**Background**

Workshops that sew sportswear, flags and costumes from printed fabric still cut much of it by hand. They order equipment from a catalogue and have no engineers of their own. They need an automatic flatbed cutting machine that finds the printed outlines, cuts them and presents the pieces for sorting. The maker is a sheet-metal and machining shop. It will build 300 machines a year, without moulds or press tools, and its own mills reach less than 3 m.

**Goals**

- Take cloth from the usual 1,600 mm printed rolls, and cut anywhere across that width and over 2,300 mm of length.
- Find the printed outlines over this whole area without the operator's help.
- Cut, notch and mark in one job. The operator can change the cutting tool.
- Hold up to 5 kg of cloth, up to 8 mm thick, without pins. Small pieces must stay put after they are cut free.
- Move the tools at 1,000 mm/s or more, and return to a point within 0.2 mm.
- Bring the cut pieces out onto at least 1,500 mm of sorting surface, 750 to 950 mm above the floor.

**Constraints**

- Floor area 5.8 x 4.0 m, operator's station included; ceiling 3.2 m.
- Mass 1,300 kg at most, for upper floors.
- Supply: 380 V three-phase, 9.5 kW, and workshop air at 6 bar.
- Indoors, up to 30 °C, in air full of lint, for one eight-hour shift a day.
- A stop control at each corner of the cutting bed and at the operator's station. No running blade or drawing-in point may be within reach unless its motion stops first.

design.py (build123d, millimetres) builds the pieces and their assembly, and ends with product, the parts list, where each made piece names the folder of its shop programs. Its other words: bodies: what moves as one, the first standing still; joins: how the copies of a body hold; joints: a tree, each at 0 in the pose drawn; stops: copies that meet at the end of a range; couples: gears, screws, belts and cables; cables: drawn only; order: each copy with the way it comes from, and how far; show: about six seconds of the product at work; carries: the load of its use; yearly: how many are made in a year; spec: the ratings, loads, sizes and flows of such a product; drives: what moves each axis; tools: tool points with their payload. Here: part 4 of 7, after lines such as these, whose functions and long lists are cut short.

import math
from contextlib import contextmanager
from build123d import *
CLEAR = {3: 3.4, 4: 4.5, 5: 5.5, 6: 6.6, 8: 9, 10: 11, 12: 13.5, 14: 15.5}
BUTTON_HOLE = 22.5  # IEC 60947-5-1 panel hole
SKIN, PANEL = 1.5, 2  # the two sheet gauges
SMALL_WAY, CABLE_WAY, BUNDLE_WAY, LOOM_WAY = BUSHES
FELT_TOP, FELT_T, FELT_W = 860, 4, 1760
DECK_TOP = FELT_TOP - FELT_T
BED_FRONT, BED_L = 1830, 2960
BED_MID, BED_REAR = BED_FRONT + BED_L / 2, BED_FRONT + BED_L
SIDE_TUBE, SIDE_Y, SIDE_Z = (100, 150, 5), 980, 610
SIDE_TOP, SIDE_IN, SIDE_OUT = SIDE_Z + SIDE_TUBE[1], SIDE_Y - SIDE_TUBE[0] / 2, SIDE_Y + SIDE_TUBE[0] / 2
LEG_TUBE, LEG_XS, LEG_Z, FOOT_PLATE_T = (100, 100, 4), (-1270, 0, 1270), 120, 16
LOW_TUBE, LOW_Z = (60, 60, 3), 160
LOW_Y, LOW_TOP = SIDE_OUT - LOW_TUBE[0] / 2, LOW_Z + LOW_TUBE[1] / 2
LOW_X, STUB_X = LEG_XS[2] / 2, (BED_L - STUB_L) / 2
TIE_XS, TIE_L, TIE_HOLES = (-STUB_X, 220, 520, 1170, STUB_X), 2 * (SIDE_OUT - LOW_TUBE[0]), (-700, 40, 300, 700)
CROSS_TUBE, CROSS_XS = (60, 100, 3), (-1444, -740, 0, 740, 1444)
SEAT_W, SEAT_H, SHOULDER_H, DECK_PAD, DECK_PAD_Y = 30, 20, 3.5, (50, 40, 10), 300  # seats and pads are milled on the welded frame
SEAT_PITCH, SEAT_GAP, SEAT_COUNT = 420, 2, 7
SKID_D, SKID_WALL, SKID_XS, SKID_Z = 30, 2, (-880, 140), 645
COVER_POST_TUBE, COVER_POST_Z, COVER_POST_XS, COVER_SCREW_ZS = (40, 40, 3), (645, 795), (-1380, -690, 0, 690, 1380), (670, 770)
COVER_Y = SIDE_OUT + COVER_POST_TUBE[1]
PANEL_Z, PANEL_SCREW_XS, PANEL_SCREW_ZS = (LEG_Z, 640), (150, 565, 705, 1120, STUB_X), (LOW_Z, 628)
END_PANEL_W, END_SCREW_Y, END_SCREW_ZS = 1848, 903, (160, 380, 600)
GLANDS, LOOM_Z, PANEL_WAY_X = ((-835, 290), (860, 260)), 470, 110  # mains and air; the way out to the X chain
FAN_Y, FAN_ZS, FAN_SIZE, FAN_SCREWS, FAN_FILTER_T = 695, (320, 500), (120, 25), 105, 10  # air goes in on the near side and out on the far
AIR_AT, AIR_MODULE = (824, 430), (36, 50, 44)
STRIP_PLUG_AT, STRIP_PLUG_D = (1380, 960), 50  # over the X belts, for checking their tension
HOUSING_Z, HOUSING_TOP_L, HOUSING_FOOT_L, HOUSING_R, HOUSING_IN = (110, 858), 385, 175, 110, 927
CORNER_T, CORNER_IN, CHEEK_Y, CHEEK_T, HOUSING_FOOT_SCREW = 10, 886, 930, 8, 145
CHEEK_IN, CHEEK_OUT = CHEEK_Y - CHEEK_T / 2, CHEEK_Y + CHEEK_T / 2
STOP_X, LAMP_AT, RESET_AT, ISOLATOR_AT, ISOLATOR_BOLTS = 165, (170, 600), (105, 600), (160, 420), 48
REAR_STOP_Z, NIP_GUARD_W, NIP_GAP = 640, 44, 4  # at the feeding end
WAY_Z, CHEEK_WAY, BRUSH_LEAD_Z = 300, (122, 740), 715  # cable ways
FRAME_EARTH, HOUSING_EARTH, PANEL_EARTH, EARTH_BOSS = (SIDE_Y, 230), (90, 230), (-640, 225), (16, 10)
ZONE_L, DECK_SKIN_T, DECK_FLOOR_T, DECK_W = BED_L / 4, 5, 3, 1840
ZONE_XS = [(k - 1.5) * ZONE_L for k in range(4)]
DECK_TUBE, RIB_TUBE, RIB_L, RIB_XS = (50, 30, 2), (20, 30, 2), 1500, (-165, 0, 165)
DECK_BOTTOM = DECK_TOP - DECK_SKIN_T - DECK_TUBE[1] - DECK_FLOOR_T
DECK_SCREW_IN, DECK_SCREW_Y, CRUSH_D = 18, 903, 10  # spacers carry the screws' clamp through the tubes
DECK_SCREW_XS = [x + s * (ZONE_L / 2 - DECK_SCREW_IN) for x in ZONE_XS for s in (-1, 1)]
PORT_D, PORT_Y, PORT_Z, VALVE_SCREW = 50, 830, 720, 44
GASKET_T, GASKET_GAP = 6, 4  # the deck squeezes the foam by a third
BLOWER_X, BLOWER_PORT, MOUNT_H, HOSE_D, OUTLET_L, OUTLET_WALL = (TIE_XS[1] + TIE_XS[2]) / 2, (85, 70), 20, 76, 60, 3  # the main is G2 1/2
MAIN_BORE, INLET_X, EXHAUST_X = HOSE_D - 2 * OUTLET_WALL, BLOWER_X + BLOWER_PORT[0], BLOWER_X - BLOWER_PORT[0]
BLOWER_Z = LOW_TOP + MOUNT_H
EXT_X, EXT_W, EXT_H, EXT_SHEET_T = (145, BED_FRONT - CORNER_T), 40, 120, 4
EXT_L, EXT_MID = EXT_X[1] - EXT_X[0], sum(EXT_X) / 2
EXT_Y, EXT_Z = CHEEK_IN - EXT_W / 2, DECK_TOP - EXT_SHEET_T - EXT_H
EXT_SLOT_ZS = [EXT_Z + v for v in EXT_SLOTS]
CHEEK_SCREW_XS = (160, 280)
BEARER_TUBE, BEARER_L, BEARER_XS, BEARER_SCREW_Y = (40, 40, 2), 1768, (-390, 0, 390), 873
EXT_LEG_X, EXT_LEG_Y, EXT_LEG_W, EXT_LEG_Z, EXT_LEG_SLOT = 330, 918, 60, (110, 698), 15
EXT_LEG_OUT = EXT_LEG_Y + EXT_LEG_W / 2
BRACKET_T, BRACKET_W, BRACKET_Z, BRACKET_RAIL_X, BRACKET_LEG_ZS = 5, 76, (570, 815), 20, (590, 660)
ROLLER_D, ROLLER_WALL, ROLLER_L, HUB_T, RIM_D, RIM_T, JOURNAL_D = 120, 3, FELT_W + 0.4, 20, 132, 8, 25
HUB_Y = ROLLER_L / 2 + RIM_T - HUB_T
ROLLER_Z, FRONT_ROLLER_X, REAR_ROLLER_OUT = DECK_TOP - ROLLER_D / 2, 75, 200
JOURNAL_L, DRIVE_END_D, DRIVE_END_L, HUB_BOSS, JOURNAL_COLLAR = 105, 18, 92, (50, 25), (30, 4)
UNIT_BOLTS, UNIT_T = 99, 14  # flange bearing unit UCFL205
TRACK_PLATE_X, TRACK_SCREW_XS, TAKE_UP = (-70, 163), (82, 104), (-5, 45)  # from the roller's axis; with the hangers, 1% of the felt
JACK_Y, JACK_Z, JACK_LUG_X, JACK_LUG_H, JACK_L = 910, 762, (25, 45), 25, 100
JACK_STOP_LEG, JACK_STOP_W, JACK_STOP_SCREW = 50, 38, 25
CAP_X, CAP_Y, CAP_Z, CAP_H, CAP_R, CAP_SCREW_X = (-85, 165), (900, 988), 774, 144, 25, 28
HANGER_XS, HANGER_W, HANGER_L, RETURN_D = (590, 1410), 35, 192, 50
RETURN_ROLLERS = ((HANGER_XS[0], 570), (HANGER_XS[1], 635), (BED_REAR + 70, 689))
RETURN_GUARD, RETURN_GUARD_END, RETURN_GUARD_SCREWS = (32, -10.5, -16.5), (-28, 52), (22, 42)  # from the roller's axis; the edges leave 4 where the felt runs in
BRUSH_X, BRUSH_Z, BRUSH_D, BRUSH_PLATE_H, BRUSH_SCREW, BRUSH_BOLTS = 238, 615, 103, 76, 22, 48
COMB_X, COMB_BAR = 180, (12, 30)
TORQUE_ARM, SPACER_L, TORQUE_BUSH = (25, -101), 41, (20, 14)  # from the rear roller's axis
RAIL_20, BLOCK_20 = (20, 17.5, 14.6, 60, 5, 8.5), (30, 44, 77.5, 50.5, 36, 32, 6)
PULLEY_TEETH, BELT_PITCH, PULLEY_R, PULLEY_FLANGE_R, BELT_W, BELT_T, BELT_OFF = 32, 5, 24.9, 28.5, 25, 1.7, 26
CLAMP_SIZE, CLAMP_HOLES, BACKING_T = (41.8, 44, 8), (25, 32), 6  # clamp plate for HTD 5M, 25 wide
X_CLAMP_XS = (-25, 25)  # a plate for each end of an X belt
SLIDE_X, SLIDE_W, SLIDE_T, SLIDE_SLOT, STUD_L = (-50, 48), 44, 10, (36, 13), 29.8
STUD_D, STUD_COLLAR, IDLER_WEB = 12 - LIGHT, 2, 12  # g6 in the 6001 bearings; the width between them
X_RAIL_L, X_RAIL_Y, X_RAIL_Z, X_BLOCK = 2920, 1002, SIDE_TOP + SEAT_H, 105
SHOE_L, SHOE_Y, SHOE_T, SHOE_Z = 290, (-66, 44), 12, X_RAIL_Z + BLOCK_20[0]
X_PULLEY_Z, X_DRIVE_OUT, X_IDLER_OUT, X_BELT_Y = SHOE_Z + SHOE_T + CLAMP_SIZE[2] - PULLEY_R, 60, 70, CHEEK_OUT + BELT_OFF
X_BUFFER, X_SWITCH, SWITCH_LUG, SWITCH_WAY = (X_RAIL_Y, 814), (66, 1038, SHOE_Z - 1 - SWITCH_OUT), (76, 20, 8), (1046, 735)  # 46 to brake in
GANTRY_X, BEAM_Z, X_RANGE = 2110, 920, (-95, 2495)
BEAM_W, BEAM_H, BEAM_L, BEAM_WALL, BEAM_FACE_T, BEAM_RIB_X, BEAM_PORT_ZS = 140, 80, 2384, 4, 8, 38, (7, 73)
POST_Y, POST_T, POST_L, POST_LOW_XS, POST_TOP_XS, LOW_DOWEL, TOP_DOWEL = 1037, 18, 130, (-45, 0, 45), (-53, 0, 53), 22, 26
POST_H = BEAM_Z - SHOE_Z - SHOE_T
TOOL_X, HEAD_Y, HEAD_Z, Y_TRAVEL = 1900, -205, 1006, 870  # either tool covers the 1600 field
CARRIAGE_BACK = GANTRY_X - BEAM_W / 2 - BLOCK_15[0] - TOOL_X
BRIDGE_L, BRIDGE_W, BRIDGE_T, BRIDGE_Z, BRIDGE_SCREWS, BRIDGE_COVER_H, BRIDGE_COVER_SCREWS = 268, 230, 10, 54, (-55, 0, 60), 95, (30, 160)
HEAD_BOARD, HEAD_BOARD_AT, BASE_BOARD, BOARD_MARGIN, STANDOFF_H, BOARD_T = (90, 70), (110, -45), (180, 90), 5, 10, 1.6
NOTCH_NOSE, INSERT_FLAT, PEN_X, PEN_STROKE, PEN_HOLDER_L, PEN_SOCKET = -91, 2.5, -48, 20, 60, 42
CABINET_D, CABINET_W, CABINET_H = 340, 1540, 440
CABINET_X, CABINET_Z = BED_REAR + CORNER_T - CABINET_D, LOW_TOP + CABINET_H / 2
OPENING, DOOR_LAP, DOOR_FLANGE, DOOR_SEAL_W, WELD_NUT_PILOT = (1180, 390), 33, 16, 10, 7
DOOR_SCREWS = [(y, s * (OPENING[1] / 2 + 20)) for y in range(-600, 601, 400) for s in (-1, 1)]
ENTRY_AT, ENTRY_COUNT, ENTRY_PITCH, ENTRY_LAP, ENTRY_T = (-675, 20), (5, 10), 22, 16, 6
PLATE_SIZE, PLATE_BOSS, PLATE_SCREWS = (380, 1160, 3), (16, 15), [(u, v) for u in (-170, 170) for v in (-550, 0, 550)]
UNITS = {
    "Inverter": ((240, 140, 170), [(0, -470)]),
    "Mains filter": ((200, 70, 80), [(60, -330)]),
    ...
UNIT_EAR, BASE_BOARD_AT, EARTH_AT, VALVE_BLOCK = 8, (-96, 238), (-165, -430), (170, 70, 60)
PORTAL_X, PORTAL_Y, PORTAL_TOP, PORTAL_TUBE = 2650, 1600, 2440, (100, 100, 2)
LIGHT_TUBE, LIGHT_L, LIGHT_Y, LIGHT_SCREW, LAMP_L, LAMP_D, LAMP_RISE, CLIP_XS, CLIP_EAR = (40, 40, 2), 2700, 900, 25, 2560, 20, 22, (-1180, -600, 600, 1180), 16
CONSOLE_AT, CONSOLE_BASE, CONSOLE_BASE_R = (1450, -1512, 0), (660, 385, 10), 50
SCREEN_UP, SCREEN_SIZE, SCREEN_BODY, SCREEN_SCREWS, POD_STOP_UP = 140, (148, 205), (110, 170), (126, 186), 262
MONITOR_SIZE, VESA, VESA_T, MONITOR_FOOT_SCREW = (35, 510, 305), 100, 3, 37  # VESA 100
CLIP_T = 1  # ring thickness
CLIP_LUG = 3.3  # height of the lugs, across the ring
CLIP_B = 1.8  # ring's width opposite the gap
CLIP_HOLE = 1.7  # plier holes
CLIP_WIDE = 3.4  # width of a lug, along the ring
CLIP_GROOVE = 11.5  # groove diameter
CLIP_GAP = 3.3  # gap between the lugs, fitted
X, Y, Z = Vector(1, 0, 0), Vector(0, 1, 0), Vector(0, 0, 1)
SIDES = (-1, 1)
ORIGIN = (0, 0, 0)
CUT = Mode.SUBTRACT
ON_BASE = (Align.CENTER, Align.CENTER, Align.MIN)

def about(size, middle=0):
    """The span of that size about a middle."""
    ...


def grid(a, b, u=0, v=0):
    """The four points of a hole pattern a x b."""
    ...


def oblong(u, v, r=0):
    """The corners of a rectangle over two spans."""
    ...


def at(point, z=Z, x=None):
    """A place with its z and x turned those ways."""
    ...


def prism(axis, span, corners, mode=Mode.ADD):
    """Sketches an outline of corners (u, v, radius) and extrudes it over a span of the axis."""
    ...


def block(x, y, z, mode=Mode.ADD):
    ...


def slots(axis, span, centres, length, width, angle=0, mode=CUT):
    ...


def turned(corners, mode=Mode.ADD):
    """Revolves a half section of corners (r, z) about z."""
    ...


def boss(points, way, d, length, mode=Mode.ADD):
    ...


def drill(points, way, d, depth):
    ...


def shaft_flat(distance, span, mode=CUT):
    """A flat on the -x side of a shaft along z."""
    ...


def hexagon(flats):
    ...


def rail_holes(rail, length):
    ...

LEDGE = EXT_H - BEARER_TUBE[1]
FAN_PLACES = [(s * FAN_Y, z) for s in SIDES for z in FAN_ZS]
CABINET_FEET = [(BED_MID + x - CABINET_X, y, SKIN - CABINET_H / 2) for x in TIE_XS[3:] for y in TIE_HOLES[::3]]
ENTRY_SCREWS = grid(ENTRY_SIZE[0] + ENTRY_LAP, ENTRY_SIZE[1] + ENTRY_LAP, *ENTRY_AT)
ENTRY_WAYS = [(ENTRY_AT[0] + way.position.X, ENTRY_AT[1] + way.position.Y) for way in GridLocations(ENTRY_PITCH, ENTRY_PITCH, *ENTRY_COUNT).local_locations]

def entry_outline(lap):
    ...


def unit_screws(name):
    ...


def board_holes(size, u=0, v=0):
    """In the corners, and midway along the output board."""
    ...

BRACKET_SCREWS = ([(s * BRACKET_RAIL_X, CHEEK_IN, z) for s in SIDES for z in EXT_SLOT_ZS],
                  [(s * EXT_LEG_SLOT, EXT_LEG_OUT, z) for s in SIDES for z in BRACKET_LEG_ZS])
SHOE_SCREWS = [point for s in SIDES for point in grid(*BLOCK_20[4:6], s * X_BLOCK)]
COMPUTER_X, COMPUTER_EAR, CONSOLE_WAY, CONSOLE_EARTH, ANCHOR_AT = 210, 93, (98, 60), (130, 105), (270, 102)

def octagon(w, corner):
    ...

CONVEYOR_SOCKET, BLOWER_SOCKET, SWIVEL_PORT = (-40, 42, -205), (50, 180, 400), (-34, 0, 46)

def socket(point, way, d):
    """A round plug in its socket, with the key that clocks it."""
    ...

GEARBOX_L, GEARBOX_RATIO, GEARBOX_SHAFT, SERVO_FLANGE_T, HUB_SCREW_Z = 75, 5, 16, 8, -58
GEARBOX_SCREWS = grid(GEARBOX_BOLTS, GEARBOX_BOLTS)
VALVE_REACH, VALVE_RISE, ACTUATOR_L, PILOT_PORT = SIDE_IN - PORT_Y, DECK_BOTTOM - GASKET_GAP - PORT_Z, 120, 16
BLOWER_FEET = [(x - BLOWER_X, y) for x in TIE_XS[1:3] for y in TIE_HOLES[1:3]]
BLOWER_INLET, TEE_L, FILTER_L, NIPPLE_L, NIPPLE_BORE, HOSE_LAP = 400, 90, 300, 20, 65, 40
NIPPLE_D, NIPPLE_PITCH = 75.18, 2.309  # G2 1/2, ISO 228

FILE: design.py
def make_blower():  # side-channel; origin under the impeller housing
    with BuildPart() as p:
        block(about(340), (15, 325), (0, 8))
        boss([(0, -120, 225)], Y, 420, 130)
        fillet(p.edges().filter_by(GeomType.CIRCLE), 45)
        boss([(0, 0, 250)], Y, 250, 370)
        block(about(200), (20, 320), (8, 160))
        block(about(100), about(100, BLOWER_SOCKET[1]), (350, 425))  # terminal box
        socket(BLOWER_SOCKET, X, 26)
        boss([(s * BLOWER_PORT[0], -10, BLOWER_PORT[1]) for s in SIDES], Y, 104, BLOWER_INLET + 10)
        drill([(s * BLOWER_PORT[0], -60, BLOWER_PORT[1]) for s in SIDES], Y, NIPPLE_D, BLOWER_INLET + 60)
        with Locations(at((0, -55, 225), Y)):
            Torus(168, 26, mode=CUT)
        drill([(x, y, 0) for x, y in BLOWER_FEET], Z, 10.5, 8)
    return p.part


def make_relief_valve():  # on its tee; it lets air in when the zones are shut or covered, or the filter is clogged
    r, middle = HOSE_D / 2, (0, 0, (TEE_L + NIPPLE_L) / 2)
    with BuildPart() as p:
        turned([(0, -NIPPLE_L), (NIPPLE_D / 2, -NIPPLE_L), (NIPPLE_D / 2, 0), (r + 8, 0), (r + 8, TEE_L), (0, TEE_L)])
        boss([middle], -Y, 66, 170)
        boss([middle], -Y, 16, 195)  # setting screw
        drill([(0, 0, -NIPPLE_L)], Z, NIPPLE_BORE, TEE_L + NIPPLE_L)
        drill([(0, 0, TEE_L)], -Z, NIPPLE_D, NIPPLE_L + 4)
    return p.part


def make_canister(d, bucket=0):  # silencer, or filter with a bucket that unclips sideways; G2 1/2 at its origin
    r, middle = HOSE_D / 2, (FILTER_L - 60) / 2
    with BuildPart() as p:
        turned([(0, -NIPPLE_L), (NIPPLE_D / 2, -NIPPLE_L), (NIPPLE_D / 2, 0), (d / 2, 0), (d / 2, FILTER_L - 60), (r, FILTER_L - 45), (r, FILTER_L), (0, FILTER_L)])
        if bucket:
            boss([(0, 0, middle)], X, bucket, 280)
            with Locations(at((d / 2 + 30, 0, middle), X)), PolarLocations(bucket / 2, 4, 45):
                Box(16, 20, 50)  # toggle clips
        drill([(0, 0, -NIPPLE_L)], Z, NIPPLE_BORE, FILTER_L + NIPPLE_L)
    return p.part


EXHAUST_START = BLOWER_INLET + FILTER_L - HOSE_LAP
HOSE_START, HOSE_TOP = EXHAUST_START + TEE_L, SIDE_Z - OUTLET_L + HOSE_LAP
HOSE_BORE = HOSE_D - 0.4  # the hoses are stretched onto their spigots


def make_vacuum_hose():
    with BuildPart() as p:
        with BuildLine():
            FilletPolyline(ORIGIN, (0, SIDE_Y - HOSE_START, 0), (0, SIDE_Y - HOSE_START, HOSE_TOP - BLOWER_Z - BLOWER_PORT[1]), radius=180)
        with BuildSketch(Plane.XZ):
            Circle(HOSE_D / 2 + 4)
            Circle(HOSE_BORE / 2, mode=CUT)
        sweep()
    return p.part


def make_cabinet_unit(name):  # a case on a foot plate, with two strips of terminals or ports on its face
    length, width, height = UNITS[name][0] if name in UNITS else VALVE_BLOCK
    with BuildPart() as p:
        block(about(length + 4 * UNIT_EAR), about(width), (0, 3))
        prism("z", (3, height - 8), oblong(about(length), about(width), 2))
        for x in about(length - 24):
            block(about(14, x), about(width - 6), (height - 8, height))
        drill([(x, 0, 0) for x in about(length + 2 * UNIT_EAR)], Z, CLEAR[5], 3)
    return p.part

def make_fan():  # frame and rotor are drawn as one
    w, t = FAN_SIZE
    with BuildPart() as p:
        prism("z", (0, t), oblong(about(w), about(w), 6))
        drill([ORIGIN], Z, w - 4.4, t)
        drill([(x, y, 0) for x, y in grid(FAN_SCREWS, FAN_SCREWS)], Z, 4.3, t)
        boss([ORIGIN], Z, 42, t - 2)
        with PolarLocations(0, 2, 0, 180):
            Box(w - 2, 4, 3.4, align=ON_BASE)
        with Locations((0, 0, 14)), PolarLocations(37, 7):
            Box(36, 24, 1.5, rotation=(35, 0, 0))
    return p.part


def make_fan_filter():  # its mat is left out
    w = FAN_SIZE[0]
    with BuildPart() as p:
        prism("z", (0, FAN_FILTER_T), oblong(about(w + 4), about(w + 4), 8))
        slots("z", (0, FAN_FILTER_T), [(11.5 * (k - 3.5), 0) for k in range(8)], w - 8, 9.5, 90)
        drill([ORIGIN], Z, w - 6, FAN_FILTER_T - 3)
        drill([(x, y, 0) for x, y in grid(FAN_SCREWS, FAN_SCREWS)], Z, CLEAR[4], FAN_FILTER_T)
    return p.part


def make_cable_entry():  # a membrane seals each lead; they are drawn pierced
    with BuildPart() as p:
        prism("x", (-ENTRY_T, 0), entry_outline(ENTRY_LAP))
        for ways, d in ((ENTRY_WAYS[:2], 14.5), (ENTRY_WAYS[2:], 8.5), (ENTRY_SCREWS, CLEAR[4])):
            drill([(0, y, z) for y, z in ways], -X, d, ENTRY_T)
    return p.part


def make_door_gasket():
    with BuildPart() as p:
        for more, mode in ((2 * DOOR_SEAL_W + 2, Mode.ADD), (2, CUT)):
            prism("x", (0, GASKET_T), oblong(about(OPENING[0] + more), about(OPENING[1] + more)), mode)
    return p.part


def make_air_unit():  # lockable shut-off valve, filter regulator and dump valve, side by side on a bracket
    w, height, depth = AIR_MODULE
    with BuildPart() as p:
        block(about(VALVE_BLOCK[0] + 4 * UNIT_EAR), about(w), (0, 3))
        for y in (-w, 0, w):
            prism("z", (3, depth), oblong(about(height), about(w, y), 3))
            boss([(height / 2, y, depth / 2)], X, 28, 30)
        boss([(-height / 2, 0, depth / 2)], -X, 30, 52)  # bowl
        drill([(x, 0, 0) for x in about(VALVE_BLOCK[0] + 2 * UNIT_EAR)], Z, CLEAR[5], 3)
    return p.part


def make_cable_gland(d):
    r = d / 2
    with BuildPart() as p:
        turned([(r - 4, -10), (r, -10), (r, 0), (r + 1.5, 0), (r + 1.5, 22), (r - 1.5, 28), (r - 4, 28)])
        prism("z", (0, 6), hexagon(d + 5))
        drill([ORIGIN], Z, d - 8, 6)
    return p.part


def panel_barrel(head):  # 22 mm operator, IEC 60947-5-1
    turned([(0, -16), (11, -16), (11, 0), *head])


def make_stop_button():
    with BuildPart() as p:
        panel_barrel([(14.5, 0), (14.5, 10), (11, 12), (11, 20), (20, 22), (20, 30), (15, 35), (0, 37)])
    return p.part


def make_stop_guard():
    with BuildPart() as p:
        turned([(BUTTON_HOLE / 2, 0), (42, 0), (42, 44), (38, 44), (38, 2), (BUTTON_HOLE / 2, 2)])
        prism("x", about(90), [(-20, 45), (-15, 18, 5), (15, 18, 5), (20, 45)], CUT)
    return p.part


def make_contact_block(size, depth):  # screws onto the barrel behind the panel
    with BuildPart() as p:
        prism("z", (-depth, 0), oblong(about(size), about(size), 4))
        drill([ORIGIN], -Z, 22, 16)
    return p.part


ISOLATOR_SCREWS = [(x, y, 0) for x, y in grid(ISOLATOR_BOLTS, ISOLATOR_BOLTS)]


def make_isolator():
    with BuildPart() as p:
        prism("z", (-60, 0), oblong(about(58), about(58), 4))
        drill([ORIGIN], -Z, 8.1, 12)
        drill(ISOLATOR_SCREWS, -Z, 4, 12)
    return p.part


def make_isolator_plate():
    with BuildPart() as p:
        prism("z", (0, 6), oblong(about(80), about(80), 6))
        drill([ORIGIN], Z, 8.1, 6)
        drill(ISOLATOR_SCREWS, Z, CLEAR[4], 6)
    return p.part


def make_isolator_knob():
    with BuildPart() as p:
        turned([(0, -12), (4, -12), (4, -1.3), (7, -1.3), (7, -0.1), (4, -0.1), (4, 6.1), (27, 6.1), (27, 16), (0, 16)])
        prism("z", (16, 36), oblong(about(14), about(60), 5))
    return p.part


def make_signal_lamp():
    with BuildPart() as p:
        panel_barrel([(19, 0), (19, 30), (14, 42), (0, 46)])
    return p.part


def make_reset_button():
    with BuildPart() as p:
        panel_barrel([(15, 0), (15, 12), (12, 12), (12, 17), (0, 18)])
    return p.part


def make_led_lamp():
    with BuildPart() as p:
        Cylinder(LAMP_D / 2, LAMP_L)
    return p.part


def make_lamp_cap():  # origin on the lamp's end
    with BuildPart() as p:
        boss([(0, 0, 3)], -Z, LAMP_D + 6, 24)
        drill([ORIGIN], -Z, LAMP_D, 21)
    return p.part


def make_lamp_clip():
    with BuildPart() as p:
        prism("x", about(16), [(-16, 0), (16, 0), (16, LAMP_RISE + 20, 8), (-16, LAMP_RISE + 20, 8)])
        block((0, CLIP_EAR + 8), about(16), (0, 3))
        drill([(-8, 0, LAMP_RISE)], X, LAMP_D, 16)
        drill([(CLIP_EAR, 0, 0)], Z, CLEAR[4], 3)
    return p.part


LENS_X = -125


def make_camera():  # lens down; origin on its tripod socket, 1/4-20 UNC
    with BuildPart() as p:
        prism("z", (-70, 75), [(0, -125, 25), (0, 165, 25), (-195, 165, 45), (-205, -125, 45)])
        fillet(p.edges().group_by(Axis.Z)[0] + p.edges().group_by(Axis.Z)[-1], 18)
        prism("z", (-95, 85), [(-150, -70, 10), (-150, 70, 10), (-255, 35, 16), (-255, -35, 16)])  # prism housing
        prism("x", (-185, -15), oblong((95, 160), (-115, -40), 28))  # grip
        boss([(-190, 110, 10), (-195, -88, 20)], -X, 52, 26)  # dials
        boss([(-180, 125, -70)], -X, 26, 12)  # shutter button
        block((-262, -250), about(44), (20, 75))  # hot shoe
        block((-262, -256), about(28), (28, 75), CUT)
        prism("z", (80, 100), oblong((-240, -175), about(84), 14))  # eyepiece
        prism("y", (-133, -120), oblong((-165, -150), (-5, 35), 5))  # strap lug
        for z, d, length in ((-60, 140, 70), (-130, 156, 90), (-220, 146, 50), (-270, 168, 35)):
            boss([(LENS_X, 0, z)], -Z, d, length)
        drill([(LENS_X, 0, -305)], Z, 150, 15)
        drill([ORIGIN], -X, 6.35, 8)
    return p.part


def make_camera_screw():
    with BuildPart() as p:
        turned([(0, -10), (6.35 / 2, -10), (6.35 / 2, 0), (11, 0), (11, 8), (0, 8)])
    return p.part


def make_punch_motor():
    with BuildPart() as p:
        prism("z", (0, 75), octagon(46, 4))
        socket((0, -23, 40), -Y, 14)  # air inlet, unplugged while the tool is parked
        boss([(-23, 0, 40)], -X, 7, 2)  # throttle screw
        boss([ORIGIN], -Z, 16, 12)
        drill([(0, 0, -12)], Z, 6.1, 42)
    return p.part


def make_punch_motor_shaft():
    with BuildPart() as p:
        boss([(0, 0, -31)], Z, 6, 60.9)
        shaft_flat(INSERT_FLAT, (-31, -19))
    return p.part


def make_clip_ring():
    inner = CLIP_GROOVE / 2  # it sits on the groove's floor
    across = CLIP_GAP / 2 + CLIP_WIDE / 2  # from the middle to a plier hole
    with BuildPart() as ring:
        with BuildSketch() as flat:
            with Locations((0, 0.2 * CLIP_B)):
                Circle(inner + 0.8 * CLIP_B)  # off centre: the ring thins towards its lugs
            with Locations((-across, -0.6 * inner), (across, -0.6 * inner)):
                Rectangle(CLIP_WIDE, inner + CLIP_LUG, align=(Align.CENTER, Align.MAX))
            Circle(inner + CLIP_LUG, mode=Mode.INTERSECT)
            Circle(inner, mode=Mode.SUBTRACT)
            Rectangle(CLIP_GAP, inner + 2 * CLIP_LUG, align=(Align.CENTER, Align.MAX), mode=Mode.SUBTRACT)
            fillet(flat.vertices(), 0.15 * CLIP_B)
            down = math.sqrt((inner + CLIP_LUG - CLIP_HOLE) ** 2 - across**2)
            with Locations((-across, -down), (across, -down)):
                Circle(CLIP_HOLE / 2, mode=Mode.SUBTRACT)  # for the pliers
        extrude(amount=CLIP_T)
    return ring.part


def make_blade_pot():
    with BuildPart() as p:
        turned([(0, 0), (8.7, 0), (8.7, 4), (14, 4), (14, 15), (12, 17), (6, 17), (6, 21), (0, 21)])
    return p.part


def make_computer():
    with BuildPart() as p:
        prism("y", about(160), oblong(about(230), (0, 460), 6))
        block(about(60), about(2 * COMPUTER_EAR + 16), (0, 3))
        block((-115, -112), about(130), (415, 440), CUT)
        boss([(-112, 48, 427)], -X, 14, 3)  # power button
        with Locations(*[(-112, y, 427) for y in range(-45, 26, 22)]):
            Box(12, 13, 6, mode=CUT)  # USB sockets
        drill([(0, s * COMPUTER_EAR, 0) for s in SIDES], Z, CLEAR[5], 3)
    return p.part


def make_touch_screen():
    with BuildPart() as p:
        prism("z", (0, 8), oblong(about(SCREEN_SIZE[0]), about(SCREEN_SIZE[1]), 6))
        block(about(SCREEN_BODY[0]), about(SCREEN_BODY[1]), (-30, 0))
        block(about(92), about(156), (7, 8), CUT)
        drill([(x, y, 0) for x, y in grid(*SCREEN_SCREWS)], Z, 4, 6.8)
    return p.part


def make_touch_glass():
    with BuildPart() as p:
        block(about(92), about(156), (7, 8))
    return p.part


def make_monitor():
    t, w, h = MONITOR_SIZE
    with BuildPart() as p:
        prism("x", (-t, -15), oblong(about(w), about(h), 4))
        prism("x", (-15, 0), oblong(about(w - 160), about(h - 90), 20))
        block((-t, 2 - t), about(w - 28), (20 - h / 2, h / 2 - 14), CUT)
        block((-t - 1, -t), about(36), about(6, 9 - h / 2))  # button bar
        drill([(0, y, z) for y, z in grid(VESA, VESA)], -X, 4, 9)
    return p.part


# ---------------------------------------------------------------- places, bodies, joins and order of assembly

PLACES, BODIES, JOINS, STEPS, SCREWS, EARTHS = {}, {"frame": []}, [], [[]], {}, {}
STANDARDS = {"Cap": "ISO4762", "Button": "ISO7380", "Sunk": "ISO10642", "Set": "ISO4026", "Hex": "ISO4017"}
BED, GANTRY, HEAD = Pos(BED_MID, 0, 0), Pos(GANTRY_X, 0, BEAM_Z), Pos(TOOL_X, HEAD_Y, HEAD_Z)
BRIDGE = HEAD * Pos(CARRIAGE_BACK, 0, BRIDGE_Z)
PORTAL, CONSOLE, CABINET, REAR = Pos(PORTAL_X, 0, 0), Pos(*CONSOLE_AT), Pos(CABINET_X, 0, CABINET_Z), Pos(BED_REAR + CORNER_T, 0, 0)
PLATE, VALVES, AIR_UNIT = CABINET * at((SKIN + PLATE_BOSS[1], 0, 0), X, Z), REAR * at((0, *AIR_AT), -X, Z), REAR * at((SKIN, *AIR_AT), X, Z)
HERE, HALF_TURN = Location(), Rot(0, 0, 180)
SIDE_NAMES = {-1: "near", 1: "far"}


def copy(piece, places, body="frame"):
    """Places copies of a piece on a body, and gives their names."""
    known = PLACES.setdefault(piece, [])
    places = places if isinstance(places, list) else [places]
    names = [f"{piece}-{len(known) + k + 1}" for k in range(len(places))]
    known += places
    BODIES.setdefault(body, []).extend(names)
    return names


def step(names, way=Z, travel=60):
    """They come in along one way, or along a list of moves that is given from their place outward."""
    STEPS[-1].append({"put": names, **({"path": way} if isinstance(way, list) else {"from": list(way), "travel": travel})})
    return names


def put(piece, places, way=Z, body="frame", travel=60):
    return step(copy(piece, places, body), way, travel)


def put_unit(parts, place, way=Z, travel=60):
    """The parts of one bought unit, each on its body."""
    return step([name for piece, body in parts for name in copy(piece, place, body)], way, travel)


def lay(piece, place, body="frame"):
    """A belt that is threaded into place."""
    names = copy(piece, place, body)
    STEPS[-1].append({"put": names, "in_place": "threaded"})  # the hose and its clips are pushed on, and the steering belts looped on
    return names


def screw(kind, d, length, frame, points, way, body="frame", travel=0):
    """Screws whose heads bear at the points and whose shanks point that way, all in the frame."""
    piece = f"{kind} screw M{d}x{length}"
    SCREWS[piece] = {"bought": f"{STANDARDS[kind]} M{d}x{length}"}  # those of drives, gantry, head and vacuum main take thread locker, which isn't listed
    places = [frame * at(p, -way) for p in points]
    return put(piece, places, places[0].z_axis.direction, body, travel or length + 2)


def join(kind, some, others):
    JOINS.extend([a, b, kind] for a in some for b in others)
    return some


def push_in(piece, kind, frame, points, way, sheet, body="frame", travel=15):
    places = [frame * at(p, -way) for p in points]
    join(kind, put(piece, places, places[0].z_axis.direction, body, travel), sheet)


def rivet_nuts(d, *where):
    push_in(f"Rivet nut M{d}", "crimp", *where)


def bushes(hole, *where):
    push_in(f"Cable bush {hole}", "press", *where)


def earth(name, place, body="frame", length=10):
    """An earth wire's own screw, on a spot that is masked from the coat."""
    EARTHS[name] = place
    for piece, z in (("Earth terminal", 0), ("Toothed washer", 2)):
        put(piece, place * Pos(0, 0, z), place.z_axis.direction, body, 15)
    screw("Cap", 6, length, place, [(0, 0, 2.7)], -Z, body)


def bearing(piece, place, way, housing, outer_body, inner_body):
    """A ball bearing that slides on its shaft; its outer ring is pressed into the housing, if one is given."""
    outer, _ = put_unit([(f"{piece} outer ring", outer_body), (f"{piece} inner ring", inner_body)], place, way)
    join("press", [outer], housing)


@contextmanager
def group(name, way=Z, travel=300):
    """What is built aside and then put in as one."""
    STEPS.append([])
    yield
    steps = STEPS.pop()
    STEPS[-1].append({"group": name, "steps": steps})
    step([f"@{name}"], way, travel)


def side(s, x, y, z):
    """A place on the near (-1) or far (1) side, its own y pointing outward."""
    return Pos(x, s * y, z) * (HALF_TURN if s < 0 else HERE)


def corner(e, y):
    """A place at the front (-1) or rear (1) end of the frame, its own x pointing outward."""
    return Pos(BED_MID + e * BED_L / 2, y, 0) * (HALF_TURN if e < 0 else HERE)


def copies(piece, shape):
    return [place * shape for place in PLACES[piece]]


def weld_frame():  # MIG welded in a jig
    beams, rails, posts, ends = {}, {}, {}, {}
    for s in SIDES:
        with group(f"{SIDE_NAMES[s]} side frame", Y * s):
            beams[s] = put("Manifold beam" if s > 0 else "Side beam", side(s, BED_MID, SIDE_Y, SIDE_Z + SIDE_TUBE[1] / 2))
            join("weld", put("Rail seat", [side(s, BED_MID + (k - SEAT_COUNT // 2) * SEAT_PITCH, X_RAIL_Y, X_RAIL_Z) for k in range(SEAT_COUNT)]), beams[s])
            posts[s] = join("weld", put("Cover post", [side(s, BED_MID + x, (SIDE_OUT + COVER_Y) / 2, COVER_POST_Z[0]) for x in COVER_POST_XS], Y * s), beams[s])
            if s > 0:
                join("weld", put("Outlet stub", BED * Pos(INLET_X, SIDE_Y, SIDE_Z - OUTLET_L), -Z), beams[s])
            stands = [side(s, BED_MID + x, SIDE_Y, LEG_Z) for x in LEG_XS]
            legs = join("weld", put("Frame leg", stands, -Z), beams[s])
            for plate, leg in zip(put("Foot plate", stands, -Z), legs):
                join("weld", [plate], [leg])
            for e in SIDES:
                rails[s, e, False] = join("weld", put("Lower rail", side(s, BED_MID + e * LOW_X, LOW_Y, LOW_Z), Y * s, travel=120), [legs[1], legs[1 + e]])
                rails[s, e, True] = join("weld", put("Lower stub", side(s, BED_MID + e * STUB_X, LOW_Y, LOW_Z), X * e), [legs[1 + e]])
                plate = join("weld", put("Corner plate", side(s, BED_MID + e * (BED_L + CORNER_T) / 2, 0, 0), X * e), beams[s] + rails[s, e, True])
                ends[s, e] = plate, join("weld", put("Rear cheek" if e > 0 else "Front cheek", corner(e, s * CHEEK_Y), X * e), plate)
                join("weld", put("Switch lug", corner(e, s * X_SWITCH[1]) * Pos(0, 0, X_SWITCH[2]) * HALF_TURN), plate)
            if s < 0:
                join("weld", put("Guard plate", corner(1, -COVER_Y), X), plate)
        if s < 0:
            cross = join("weld", put("Cross beam", [BED * Pos(x, 0, DECK_BOTTOM - DECK_PAD[2] - CROSS_TUBE[1] / 2) for x in CROSS_XS], Y), beams[s])
            skids = join("weld", put("Felt skid", [BED * at((x, -SIDE_IN, SKID_Z), Y) for x in SKID_XS], Y), beams[s])
            ties = put("Lower tie", [BED * Pos(x, 0, LOW_Z) for x in TIE_XS], Y)
    join("weld", cross + skids, beams[1])
    for beam, x in zip(cross, CROSS_XS):
        join("weld", put("Deck pad", [BED * Pos(x, s * y, DECK_BOTTOM) for s in SIDES for y in (DECK_PAD_Y, DECK_SCREW_Y)]), [beam])
    for tie, x in zip(ties, TIE_XS):
        for s in SIDES:
            join("weld", [tie], rails[s, 1 if x > 0 else -1, abs(x) == STUB_X])
    for piece, xs in (("Machine foot", LEG_XS[::2]), ("Middle foot", LEG_XS[1:2])):
        floor = [side(s, BED_MID + x, SIDE_Y, 0) for s in SIDES for x in xs]
        put("Nut M16", [place * Pos(0, 0, LEG_Z - FOOT_PLATE_T - 14.8) for place in floor], -Z)
        put(piece, floor, -Z, travel=80)
    for (s, e, stub), rail in rails.items():  # nuts and bushes go in after coating
        rivet_nuts(5, BED, [(e * x, s * SIDE_OUT, LOW_Z) for x in PANEL_SCREW_XS if (x == STUB_X) == stub], Y * -s, rail)
    for s in SIDES:
        for post, x in zip(posts[s], COVER_POST_XS):
            rivet_nuts(5, BED, [(x, s * COVER_Y, z) for z in COVER_SCREW_ZS], Y * -s, [post])
    for tie, x, ys in zip(ties[1:], TIE_XS[1:], [TIE_HOLES[1:3]] * 2 + [TIE_HOLES[::3]] * 2):
        rivet_nuts(8, BED, [(x, y, LOW_TOP) for y in ys], -Z, [tie])
    for (s, e), (plate, cheek) in ends.items():
        face = Pos(BED_MID + e * (BED_L / 2 + CORNER_T), 0, 0)
        bushes(LOOM_WAY, face, [(0, s * SIDE_Y, WAY_Z)], X * -e, plate)
        bushes(SMALL_WAY, face, [(0, s * SWITCH_WAY[0], SWITCH_WAY[1])], X * -e, plate)
        if e > 0 or s > 0:
            hole, z = (CABLE_WAY, CHEEK_WAY[1]) if e > 0 else (SMALL_WAY, BRUSH_LEAD_Z)
            bushes(hole, face, [(e * (CHEEK_WAY[0] - CORNER_T), s * CHEEK_OUT, z)], Y * -s, cheek)
    earth("frame", at((BED_REAR + CORNER_T, -FRAME_EARTH[0], FRAME_EARTH[1]), X))


def fit_vacuum():
    feet = [BED * Pos(BLOWER_X + x, y, LOW_TOP) for x, y in BLOWER_FEET]
    blower = BED * Pos(BLOWER_X, 0, BLOWER_Z)
    put("Blower mount", feet)
    put("Blower", blower, [[0, 0, 25], [1800, 0, 0]])
    for piece, z in (("Washer M8", 8), ("Lock nut M8", 9.6)):
        put(piece, [blower * Pos(x, y, z) for x, y in BLOWER_FEET], travel=15)
    suction, pressure = [blower * at((s * BLOWER_PORT[0], BLOWER_INLET, BLOWER_PORT[1]), Y) for s in (1, -1)]
    put("Relief valve", suction, Y)
    inlet = put("Inlet filter", suction * Pos(0, 0, TEE_L), Y)
    silencer = put("Silencer", pressure, Y)
    out = pressure * Pos(0, 0, FILTER_L - HOSE_LAP)
    exhaust = join("clamp", put("Exhaust hose", out, Y), silencer)  # takes the hot air out of the base
    join("clamp", lay("Hose clip", out * Pos(0, 0, 12)), exhaust)
    start = blower * Pos(BLOWER_PORT[0], HOSE_START, BLOWER_PORT[1])
    hose = join("clamp", lay("Vacuum hose", start), inlet + ["Outlet stub-1"])
    join("clamp", lay("Hose clip", [start * at((0, 12, 0), Y), Pos(start.position.X, SIDE_Y, HOSE_TOP - 24)]), hose)
    for x in ZONE_XS:
        valve = put("Zone valve", BED * Pos(x, PORT_Y, PORT_Z), -Y)
        join("glue", put("Valve gasket", BED * Pos(x, PORT_Y, PORT_Z + VALVE_RISE)), valve)
    screw("Cap", 5, 16, BED, [(x + s * VALVE_SCREW, SIDE_IN - 8, PORT_Z) for x in ZONE_XS for s in SIDES], Y)


def fit_board(piece, size, place, body):
    holes, out = board_holes(size), place.z_axis.direction
    put("Standoff", [place * Pos(x, y, 0) for x, y in holes], out, body)
    put(piece, place * Pos(0, 0, STANDOFF_H), out, body)
    screw("Button", 3, 6, place, [(x, y, STANDOFF_H + BOARD_T) for x, y in holes], -Z, body)


def bolt_through(length, place, points, grip, path=None):
    """M4 screws from the place's z = 0 through so much, and their lock nuts."""
    screw("Button", 4, length, place, [(x, y, 0) for x, y in points], Z)
    put("Lock nut M4", [place * Pos(x, y, grip) for x, y in points], path or place.z_axis.direction, travel=20)


def build_cabinet():  # MIG welded
    shell = put("Cabinet shell", CABINET)
    join("weld", put("Plate boss", [PLATE * Pos(x, y, -PLATE_BOSS[1]) for x, y in PLATE_SCREWS], X, travel=CABINET_D), shell)
    ends = [name for s in SIDES for name in join("weld", put("Cabinet end", CABINET * Pos(0, s * (CABINET_W + SKIN) / 2, 0), Y * s), shell)]
    with group("rear panel", X, 40):
        sheet = put("Rear panel", REAR * Pos(0, 0, PANEL_Z[0]))
        join("weld", put("Weld nut", [REAR * at((SKIN, y, CABINET_Z + z), X) for y, z in DOOR_SCREWS], X), sheet)  # the door seats on them
        earth_boss("panel", REAR * at((0, *PANEL_EARTH), -X), sheet)
    join("weld", sheet, shell + ends)
    put("Cable entry", CABINET, -X)
    bolt_through(16, CABINET * at((-ENTRY_T, 0, 0), X), ENTRY_SCREWS, ENTRY_T + SKIN)
    for y, z in FAN_PLACES:
        by_door = [[-20, 0, 0], [0, math.copysign(200, -y), 0], [120, 0, 0]]
        if y < 0:
            put("Fan", REAR * at((0, y, z), -X), by_door)
        put("Fan filter", REAR * at((SKIN, y, z), X, Z), X)
        bolt_through(45 if y < 0 else 20, REAR * at((SKIN + FAN_FILTER_T, y, z), -X), grid(FAN_SCREWS, FAN_SCREWS), FAN_FILTER_T + SKIN + FAN_SIZE[1] * (y < 0), by_door)
    put("Cable gland", [REAR * at((SKIN, y, z), X) for y, z in GLANDS], X)
    put("Gland nut", [REAR * at((0, y, z), -X) for y, z in GLANDS], -X)
    put("Valve block", VALVES, -X)
    put("Air unit", AIR_UNIT, X)
    bolt_through(16, VALVES * Pos(0, 0, -SKIN - 3), [(x, 0) for x in about(VALVE_BLOCK[0] + 2 * UNIT_EAR)], SKIN + 6)


def fit_electrics():
    top = PLATE * Pos(0, 0, PLATE_SIZE[2])
    with group("cabinet", X, CABINET_D + HOUSING_TOP_L):
        build_cabinet()
    for s in SIDES:
        put("Guard spacer", REAR * Pos(-CORNER_T / 2, s * END_SCREW_Y, DECK_TOP))
        put("Nip guard", corner(1, s * END_SCREW_Y), X, travel=HOUSING_TOP_L)
    screw("Button", 5, 20, REAR, [(-CORNER_T / 2, s * END_SCREW_Y, FELT_TOP + NIP_GAP + SKIN) for s in SIDES], -Z)
    screw("Button", 5, 12, REAR, [(SKIN + SKIN * (z == END_SCREW_ZS[2]), s * END_SCREW_Y, z) for s in SIDES for z in END_SCREW_ZS], -X)
    put("Washer M8", [CABINET * Pos(*foot) for foot in CABINET_FEET], travel=15)
    screw("Cap", 8, 16, CABINET * Pos(0, 0, 1.6), CABINET_FEET, -Z)
    with group("electrical plate", X, CABINET_D + HOUSING_TOP_L):
        put("Electrical plate", PLATE)
        for name, (_, places) in UNITS.items():
            put(name, [top * Pos(x, y, 0) for x, y in places], X)
            screw("Cap", 4, 8, top, [(x, y, 3) for x, y in unit_screws(name)], -Z)
        fit_board("Output board", BASE_BOARD, top * Pos(*BASE_BOARD_AT, 0), "frame")
        earth("plate", top * Pos(*EARTH_AT, 0), length=16)
        put("Nut M6", PLATE * at((*EARTH_AT, 0), -Z), -X)
    screw("Cap", 6, 16, top, [(x, y, 0) for x, y in PLATE_SCREWS], -Z, travel=CABINET_D)
    face = REAR * Pos(SKIN, 0, CABINET_Z)
    join("glue", put("Door gasket", face, X), ["Rear panel-1"])
    put("Cabinet door", face * Pos(GASKET_GAP, 0, 0), X)
    screw("Button", 5, 10, face, [(GASKET_GAP + SKIN, y, z) for y, z in DOOR_SCREWS], -X)


def fit_belt_drive(place, still, turning):
    """A geared servo behind a wall whose outer face is the place's z = 0, and its pulley."""
    out, wall = place.z_axis.direction, CHEEK_T if still == "frame" else BEAM_WALL
    flange, rotor = place * Pos(0, 0, -wall), turning.replace("pulley", "rotor")
    with group(turning.replace("pulley", "drive"), -out, 140):
        put_unit([("Axis gearbox", still), ("Axis gearbox output", turning), ("Axis gearbox input", rotor)], flange, -out)
        put_unit([("Axis servo", still), ("Axis servo shaft", rotor)], flange, -out)
        screw("Cap", 5, 16, flange, [(x, y, -GEARBOX_L - SERVO_FLANGE_T) for x, y in GEARBOX_SCREWS], Z, still)
        screw("Set", 5, 5, flange, [(0, 12, HUB_SCREW_Z)], -Y, rotor)
    screw("Cap", 5, wall + 8, place, [(x, y, 0) for x, y in GEARBOX_SCREWS], -Z, still)
    put("Drive pulley", place * Pos(0, 0, 2), out, turning)
    screw("Set", 5, 10, place, [(0, GEARBOX_SHAFT / 2 + 10, 6.5)], -Y, turning)


def fit_idler(place, still, turning):
    out = place.z_axis.direction
    put("Idler slide", place, out, still)
    screw("Cap", 5, 16 if still == "frame" else 25, place, [(SLIDE_SLOT[0], s * SLIDE_SLOT[1], SLIDE_T) for s in SIDES], -Z, still)
    with group(turning, out, 60):
        pulley = put("Idler pulley", place * Pos(0, 0, BELT_OFF), out, turning)
        near, far = about(IDLER_WEB, BELT_OFF)
        bearing("Idler bearing", place * Pos(0, 0, near - 8), -out, pulley, turning, still)
        put("Idler stud", place * Pos(0, 0, SLIDE_T), -out, still)
        put("Idler spacer", place * Pos(0, 0, near), out, still)
        bearing("Idler bearing", place * Pos(0, 0, far), out, pulley, turning, still)
    put("Washer M8", place * Pos(0, 0, far + 8), out, still)
    screw("Button", 8, 40, place, [(0, 0, far + 8 + 1.6)], -Z, still)


def fit_switch(place, body):
    for piece in ("Limit switch", "Switch nut"):
        put(piece, place, place.z_axis.direction, body)


def fit_x_axis(s):
    rail, name = side(s, BED_MID, X_RAIL_Y, X_RAIL_Z), SIDE_NAMES[s]
    blocks = copy("X block", [side(s, GANTRY_X + i * X_BLOCK, X_RAIL_Y, X_RAIL_Z) for i in SIDES], "gantry")
    step(copy("X rail", rail) + blocks)
    for e in (1, -1):
        screw("Cap", 5, 16, Pos(rail.position), [(x, 0, RAIL_20[1] - RAIL_20[5]) for x in rail_holes(RAIL_20, X_RAIL_L) if (x > 0) == (e > 0)], -Z)
    STEPS[-1][-1]["aside"] = {name: [BED_L / 2, 0, 0] for name in blocks}  # the blocks are run back while the front half is screwed down
    for e in SIDES:
        end = BED_MID + e * BED_L / 2
        put("Buffer", at((end, s * X_BUFFER[0], X_BUFFER[1]), X * -e), X * -e)
        fit_switch(at((end - e * X_SWITCH[0], s * X_SWITCH[1], X_SWITCH[2])), "frame")  # each side homes on its own, which squares the gantry
    shoe, post = side(s, GANTRY_X, X_RAIL_Y, SHOE_Z), side(s, GANTRY_X, POST_Y, SHOE_Z + SHOE_T)
    with group(f"{name} gantry foot", travel=60):
        plate = put("Gantry shoe", shoe, Z, "gantry")
        join("press", put("Dowel", [post * Pos(i * LOW_DOWEL, 0, -8) for i in SIDES], Z, "gantry"), plate)
        upright = put("Gantry post", post, Z, "gantry")
        screw("Cap", 6, 16, post, [(x, 0, 6 - SHOE_T) for x in POST_LOW_XS], Z, "gantry")
        join("glue", put("Dowel", [post * Pos(i * TOP_DOWEL, 0, POST_H - 11) for i in SIDES], Z, "gantry"), upright)  # retaining compound
    screw("Cap", 5, 12, shoe, [(x, y, SHOE_T - 5.4) for x, y in SHOE_SCREWS], -Z, "gantry")
    fit_belt_drive(at((BED_REAR + X_DRIVE_OUT, s * CHEEK_OUT, X_PULLEY_Z), Y * s, X * -s), "frame", f"{name} x pulley")
    fit_idler(at((BED_FRONT - X_IDLER_OUT, s * CHEEK_OUT, X_PULLEY_Z), Y * s, -X), "frame", f"{name} x idler")
    screw("Cap", 5, 30, HERE, [(BED_FRONT - X_IDLER_OUT - SLIDE_X[0] + 30, s * (CHEEK_OUT + SLIDE_T / 2), X_PULLEY_Z)], -X)  # tensions the belt
    clamp = Pos(GANTRY_X, s * X_BELT_Y, X_PULLEY_Z + PULLEY_R)
    put("Belt clamp", [clamp * at((x, 0, 0), -Z) for x in X_CLAMP_XS], Z, "gantry", 20)
    lay("X belt", at((BED_FRONT - X_IDLER_OUT, s * X_BELT_Y, X_PULLEY_Z), Y))
    put("Clamp backing", [clamp * Pos(x, 0, BELT_T) for x in X_CLAMP_XS], Z, "gantry", 20)
    screw("Cap", 5, 25, clamp, [(x, y, BELT_T + BACKING_T) for middle in X_CLAMP_XS for x, y in grid(*CLAMP_HOLES, middle)], -Z, "gantry")


def fit_deck():  # bonded with epoxy, which seals the zones
    middle = DECK_BOTTOM + DECK_FLOOR_T + DECK_TUBE[1] / 2
    with group("deck", travel=100):
        edges = put("Deck edge", side(-1, BED_MID, (DECK_W - DECK_TUBE[0]) / 2, middle))
        dividers = put("Deck divider", [BED * Pos(x, 0, middle) for x in sorted((*about(BED_L - DECK_TUBE[0]), *CROSS_XS[1:-1]))], Y)
        edges = edges + put("Deck edge", side(1, BED_MID, (DECK_W - DECK_TUBE[0]) / 2, middle), Y)
        join("glue", dividers, edges)
        for k, x in enumerate(ZONE_XS):
            rim = edges + dividers[k:k + 2]
            floor = join("glue", put("Deck floor", BED * Pos(x, 0, DECK_BOTTOM), -Z), rim)
            ribs = join("glue", put("Deck rib", [BED * Pos(x + rib, 0, middle) for rib in RIB_XS]), floor)
            join("glue", put("Deck skin", BED * Pos(x, 0, DECK_TOP)), rim + ribs)
    put("Deck spacer", [BED * Pos(x, s * DECK_SCREW_Y, DECK_BOTTOM + DECK_FLOOR_T) for s in SIDES for x in DECK_SCREW_XS])
    for s in SIDES:
        strip = put("Deck strip", side(s, BED_MID, DECK_SCREW_Y, DECK_TOP), travel=100)
        push_in("Strip plug", "snap", BED, [(e * STRIP_PLUG_AT[0], s * STRIP_PLUG_AT[1], DECK_TOP) for e in SIDES], -Z, strip)
    screw("Sunk", 5, 45, BED, [(x, s * DECK_SCREW_Y, DECK_TOP) for s in SIDES for x in DECK_SCREW_XS], -Z)

def fit_extension():
    under = (EXT_X[0] + JACK_STOP_SCREW, *HANGER_XS)
    for s in SIDES:
        rail, out = side(s, EXT_MID, EXT_Y, EXT_Z), Y * s
        xs = sorted([FRONT_ROLLER_X + x for x in TRACK_SCREW_XS] + list(about(2 * BRACKET_RAIL_X, EXT_LEG_X)) + [BED_FRONT - x for x in CHEEK_SCREW_XS])
        with group(f"{SIDE_NAMES[s]} extension rail", -X, 400):
            put("Extension rail", rail)
            for x in xs[::-1]:
                put("Slot nut", [at((x, s * CHEEK_IN, z), out) for z in EXT_SLOT_ZS], -X, travel=x)
            for x in under[::-1]:
                put("Slot nut", at((x, s * EXT_Y, EXT_Z), -Z), -X, travel=x)
        screw("Cap", 6, 16, HERE, [(BED_FRONT - x, s * CHEEK_OUT, z) for x in CHEEK_SCREW_XS for z in EXT_SLOT_ZS], -out)
        leg = side(s, EXT_LEG_X, 0, 0)
        with group(f"{SIDE_NAMES[s]} extension leg", out, 100):
            put("Extension leg", leg * Pos(0, EXT_LEG_Y, EXT_LEG_Z[0]))
            for z in BRACKET_LEG_ZS:
                put("Slot nut", [leg * at(p, Y, Z) for p in BRACKET_SCREWS[1] if p[2] == z], travel=140)
            for z in about(2 * BRUSH_SCREW, BRUSH_Z):
                put("Slot nut", at((EXT_LEG_X - EXT_LEG_W / 2, s * (EXT_LEG_Y - EXT_LEG_SLOT), z), -X, Z), travel=140)
            put("Leg bracket", leg * Pos(0, CHEEK_IN, EXT_Z), out)
            screw("Button", 6, 12, leg * Pos(0, BRACKET_T, 0), BRACKET_SCREWS[1], -Y)
            put("Nut M12", leg * Pos(0, EXT_LEG_Y, EXT_LEG_Z[0] - 10.8), -Z)
            put("Extension foot", leg * Pos(0, EXT_LEG_Y, 0), -Z)
        screw("Button", 6, 12, leg * Pos(0, BRACKET_T, 0), BRACKET_SCREWS[0], -Y)
        put("Roller hanger", [side(s, x, EXT_Y, EXT_Z) for x in HANGER_XS], -Z)
        put("Jack stop", Pos(EXT_X[0], s * EXT_Y, EXT_Z), -X)
        screw("Button", 6, 12, HERE, [(x, s * EXT_Y, EXT_Z - BRACKET_T) for x in under], Z)
        jack = Pos(FRONT_ROLLER_X, s * JACK_Y, JACK_Z)
        with group(f"{SIDE_NAMES[s]} tracking plate", out, 60):  # MIG welded
            join("weld", put("Tracking plate", Pos(FRONT_ROLLER_X, s * CHEEK_Y, ROLLER_Z)), put("Jack lug", jack * Rot(90 - 90 * s, 0, 0), -out))
        put("Nut M8", jack * at((JACK_LUG_X[0], 0, 0), -X), -X)
        screw("Hex", 8, JACK_L, jack, [(EXT_X[0] - BRACKET_T - JACK_L - FRONT_ROLLER_X, 0, 0)], X)
        screw("Cap", 6, 16, HERE, [(FRONT_ROLLER_X + x, s * CHEEK_OUT, z) for x in TRACK_SCREW_XS for z in EXT_SLOT_ZS], -out)
    for x in about(EXT_L / 2, EXT_MID):
        sheet = Pos(x, 0, DECK_TOP)
        put("Bearer", [sheet * Pos(u, 0, -EXT_SHEET_T - BEARER_TUBE[1] / 2) for u in BEARER_XS])
        put("Bearer spacer", [Pos(x + u, s * BEARER_SCREW_Y, EXT_Z + LEDGE) for u in BEARER_XS for s in SIDES])
        put("Extension sheet", sheet)
        screw("Sunk", 4, 50, sheet, [(u, s * BEARER_SCREW_Y, 0) for u in BEARER_XS for s in SIDES], -Z)


def fit_end_roller(x, body):
    with group(body + " weldment", travel=140):
        shell = put("Roller tube", at((x, 0, ROLLER_Z), Y), Z, body)
        ends = {s: at((x, s * HUB_Y, ROLLER_Z), Y * s) for s in SIDES}
        hubs = {s: join("weld", put("Roller hub", ends[s], Y * s, body), shell) for s in SIDES}
        for s in SIDES:  # after coating
            join("press", put("Drive journal" if (body, s) == ("drive roller", 1) else "Roller journal", ends[s], Y * s, body), hubs[s])
    for s in SIDES:
        place = at((x, s * CHEEK_OUT, ROLLER_Z), Y * s, X * -s)
        put_unit([("Roller bearing housing", "frame"), ("Roller bearing insert", body)], place, Y * s, 130)
        screw("Cap", 14, 40, place, [(u, 0, UNIT_T) for u in about(UNIT_BOLTS)], -Z)
        put("Nut M14", [place * at((u, 0, -CHEEK_T), -Z) for u in about(UNIT_BOLTS)], Y * -s, travel=20)
        screw("Set", 5, 5, place, [(0, JOURNAL_D / 2 + 4.99, 31)], -Y, body)


def fit_return_guard(k):
    x, z = RETURN_ROLLERS[k]
    frame = Pos(x, 0, z) * Rot(0, 180 * k, 0)
    with group(f"return guard {k + 1}", -Z, 140):  # MIG welded
        channel = put("Return guard", frame)
        for s in SIDES:
            join("weld", put("Return guard end", frame * side(s, 0, CHEEK_IN, 0), Y * s), channel)
    for s in SIDES:
        screw("Button", 8, 16, frame, [(0, s * (CHEEK_IN + BRACKET_T), up) for up in RETURN_GUARD_SCREWS], Y * -s)


def fit_conveyor():
    rear = BED_REAR + REAR_ROLLER_OUT
    fit_return_guard(0)  # its roller comes up into it
    for k, (x, z) in enumerate(RETURN_ROLLERS):
        put_unit([("Return axle", "frame"), ("Return roller", f"return roller {k + 1}")], at((x, 0, z), Y), -Z, 140)
        for s in SIDES:
            screw("Button", 8, 16, HERE, [(x, s * (CHEEK_OUT if x > BED_REAR else CHEEK_IN + BRACKET_T), z)], Y * -s)
    fit_return_guard(1)
    fit_end_roller(FRONT_ROLLER_X, "front roller")
    fit_end_roller(rear, "drive roller")
    key = put("Parallel key", at((rear + DRIVE_END_D / 2 - 3.5, HUB_Y + JOURNAL_L + DRIVE_END_L / 2, ROLLER_Z), Y), X, "drive roller", 10)
    join("press", key, ["Drive journal-1"])  # keyway P9, drawn size on size
    motor = Pos(rear, CHEEK_OUT + SPACER_L, ROLLER_Z)
    eye = motor * at((TORQUE_ARM[0], 0, TORQUE_ARM[1]), Y)
    put("Torque spacer", eye * Pos(0, 0, -SPACER_L), Y)
    case, _ = put_unit([("Conveyor gearmotor", "frame"), ("Conveyor gearmotor output", "drive roller")], motor, Y, 100)
    join("press", put("Torque bush", eye, Y), [case])  # the gearbox rides on the journal and floats on this
    screw("Set", 5, 6, motor, [(0, 84, DRIVE_END_D / 2 + 5.98)], -Z, "drive roller")
    put("Washer M8", eye * Pos(0, 0, TORQUE_BUSH[1]), Y)
    screw("Cap", 8, 65, eye, [(0, 0, TORQUE_BUSH[1] + 1.6)], -Z)
    lay("Felt belt", HERE)  # drawn through open, then spliced on the extension
    brush = Pos(BRUSH_X, 0, BRUSH_Z)
    near, far, output = brush * at((0, -EXT_LEG_OUT, 0), -Y, Z), brush * at((0, EXT_LEG_OUT, 0), Y, Z), brush * at((0, EXT_LEG_OUT, 0), Y)
    with group("felt cleaner", -X, 320):
        put_unit([("Brush core", "brush"), ("Cleaning brush", "brush")], brush * at(ORIGIN, Y))
        for s in SIDES:
            put("Brush plate", brush * Rot(90 - 90 * s, 0, 0) * Pos(0, EXT_LEG_OUT, 0), Y * s, travel=80)
        put("Comb strip", Pos(COMB_X, 0, BRUSH_Z), -X)
        put_unit([("Brush bearing housing", "frame"), ("Brush bearing insert", "brush")], near, -Y)
        step(copy("Brush gearmotor", far) + copy("Brush gearmotor output", output, "brush"), Y)
        for s, flange, collar, z in ((-1, near, near, 14), (1, far, output, -9)):
            screw("Cap", 5, 10, flange, [(u, 0, 5) for u in about(BRUSH_BOLTS)], -Z)
            screw("Set", 3, 3, collar, [(0, 9, z)], -Y, "brush")
            screw("Button", 6, 16, HERE, [(COMB_X, s * EXT_LEG_OUT, BRUSH_Z)], Y * -s)
    for s in SIDES:
        screw("Button", 6, 12, HERE, [(EXT_LEG_X - EXT_LEG_W / 2 - BRACKET_T, s * (EXT_LEG_Y - EXT_LEG_SLOT), z) for z in about(2 * BRUSH_SCREW, BRUSH_Z)], X)
        cap = Pos(FRONT_ROLLER_X, 0, CAP_Z) * Rot(90 - 90 * s, 0, 0)
        with group(f"{SIDE_NAMES[s]} roller cap", Y * s, 120):  # TIG welded and ground flush
            join("weld", put("Cap wrap", cap * Pos(0, CHEEK_Y, 0)), put("Cap side", cap * Pos(0, CAP_Y[1] + SKIN / 2, 0), Y * s))
        screw("Button", 4, 8, HERE, [(FRONT_ROLLER_X + CAP_SCREW_X, s * CHEEK_Y, CAP_Z + CAP_H / 2)], -Z)
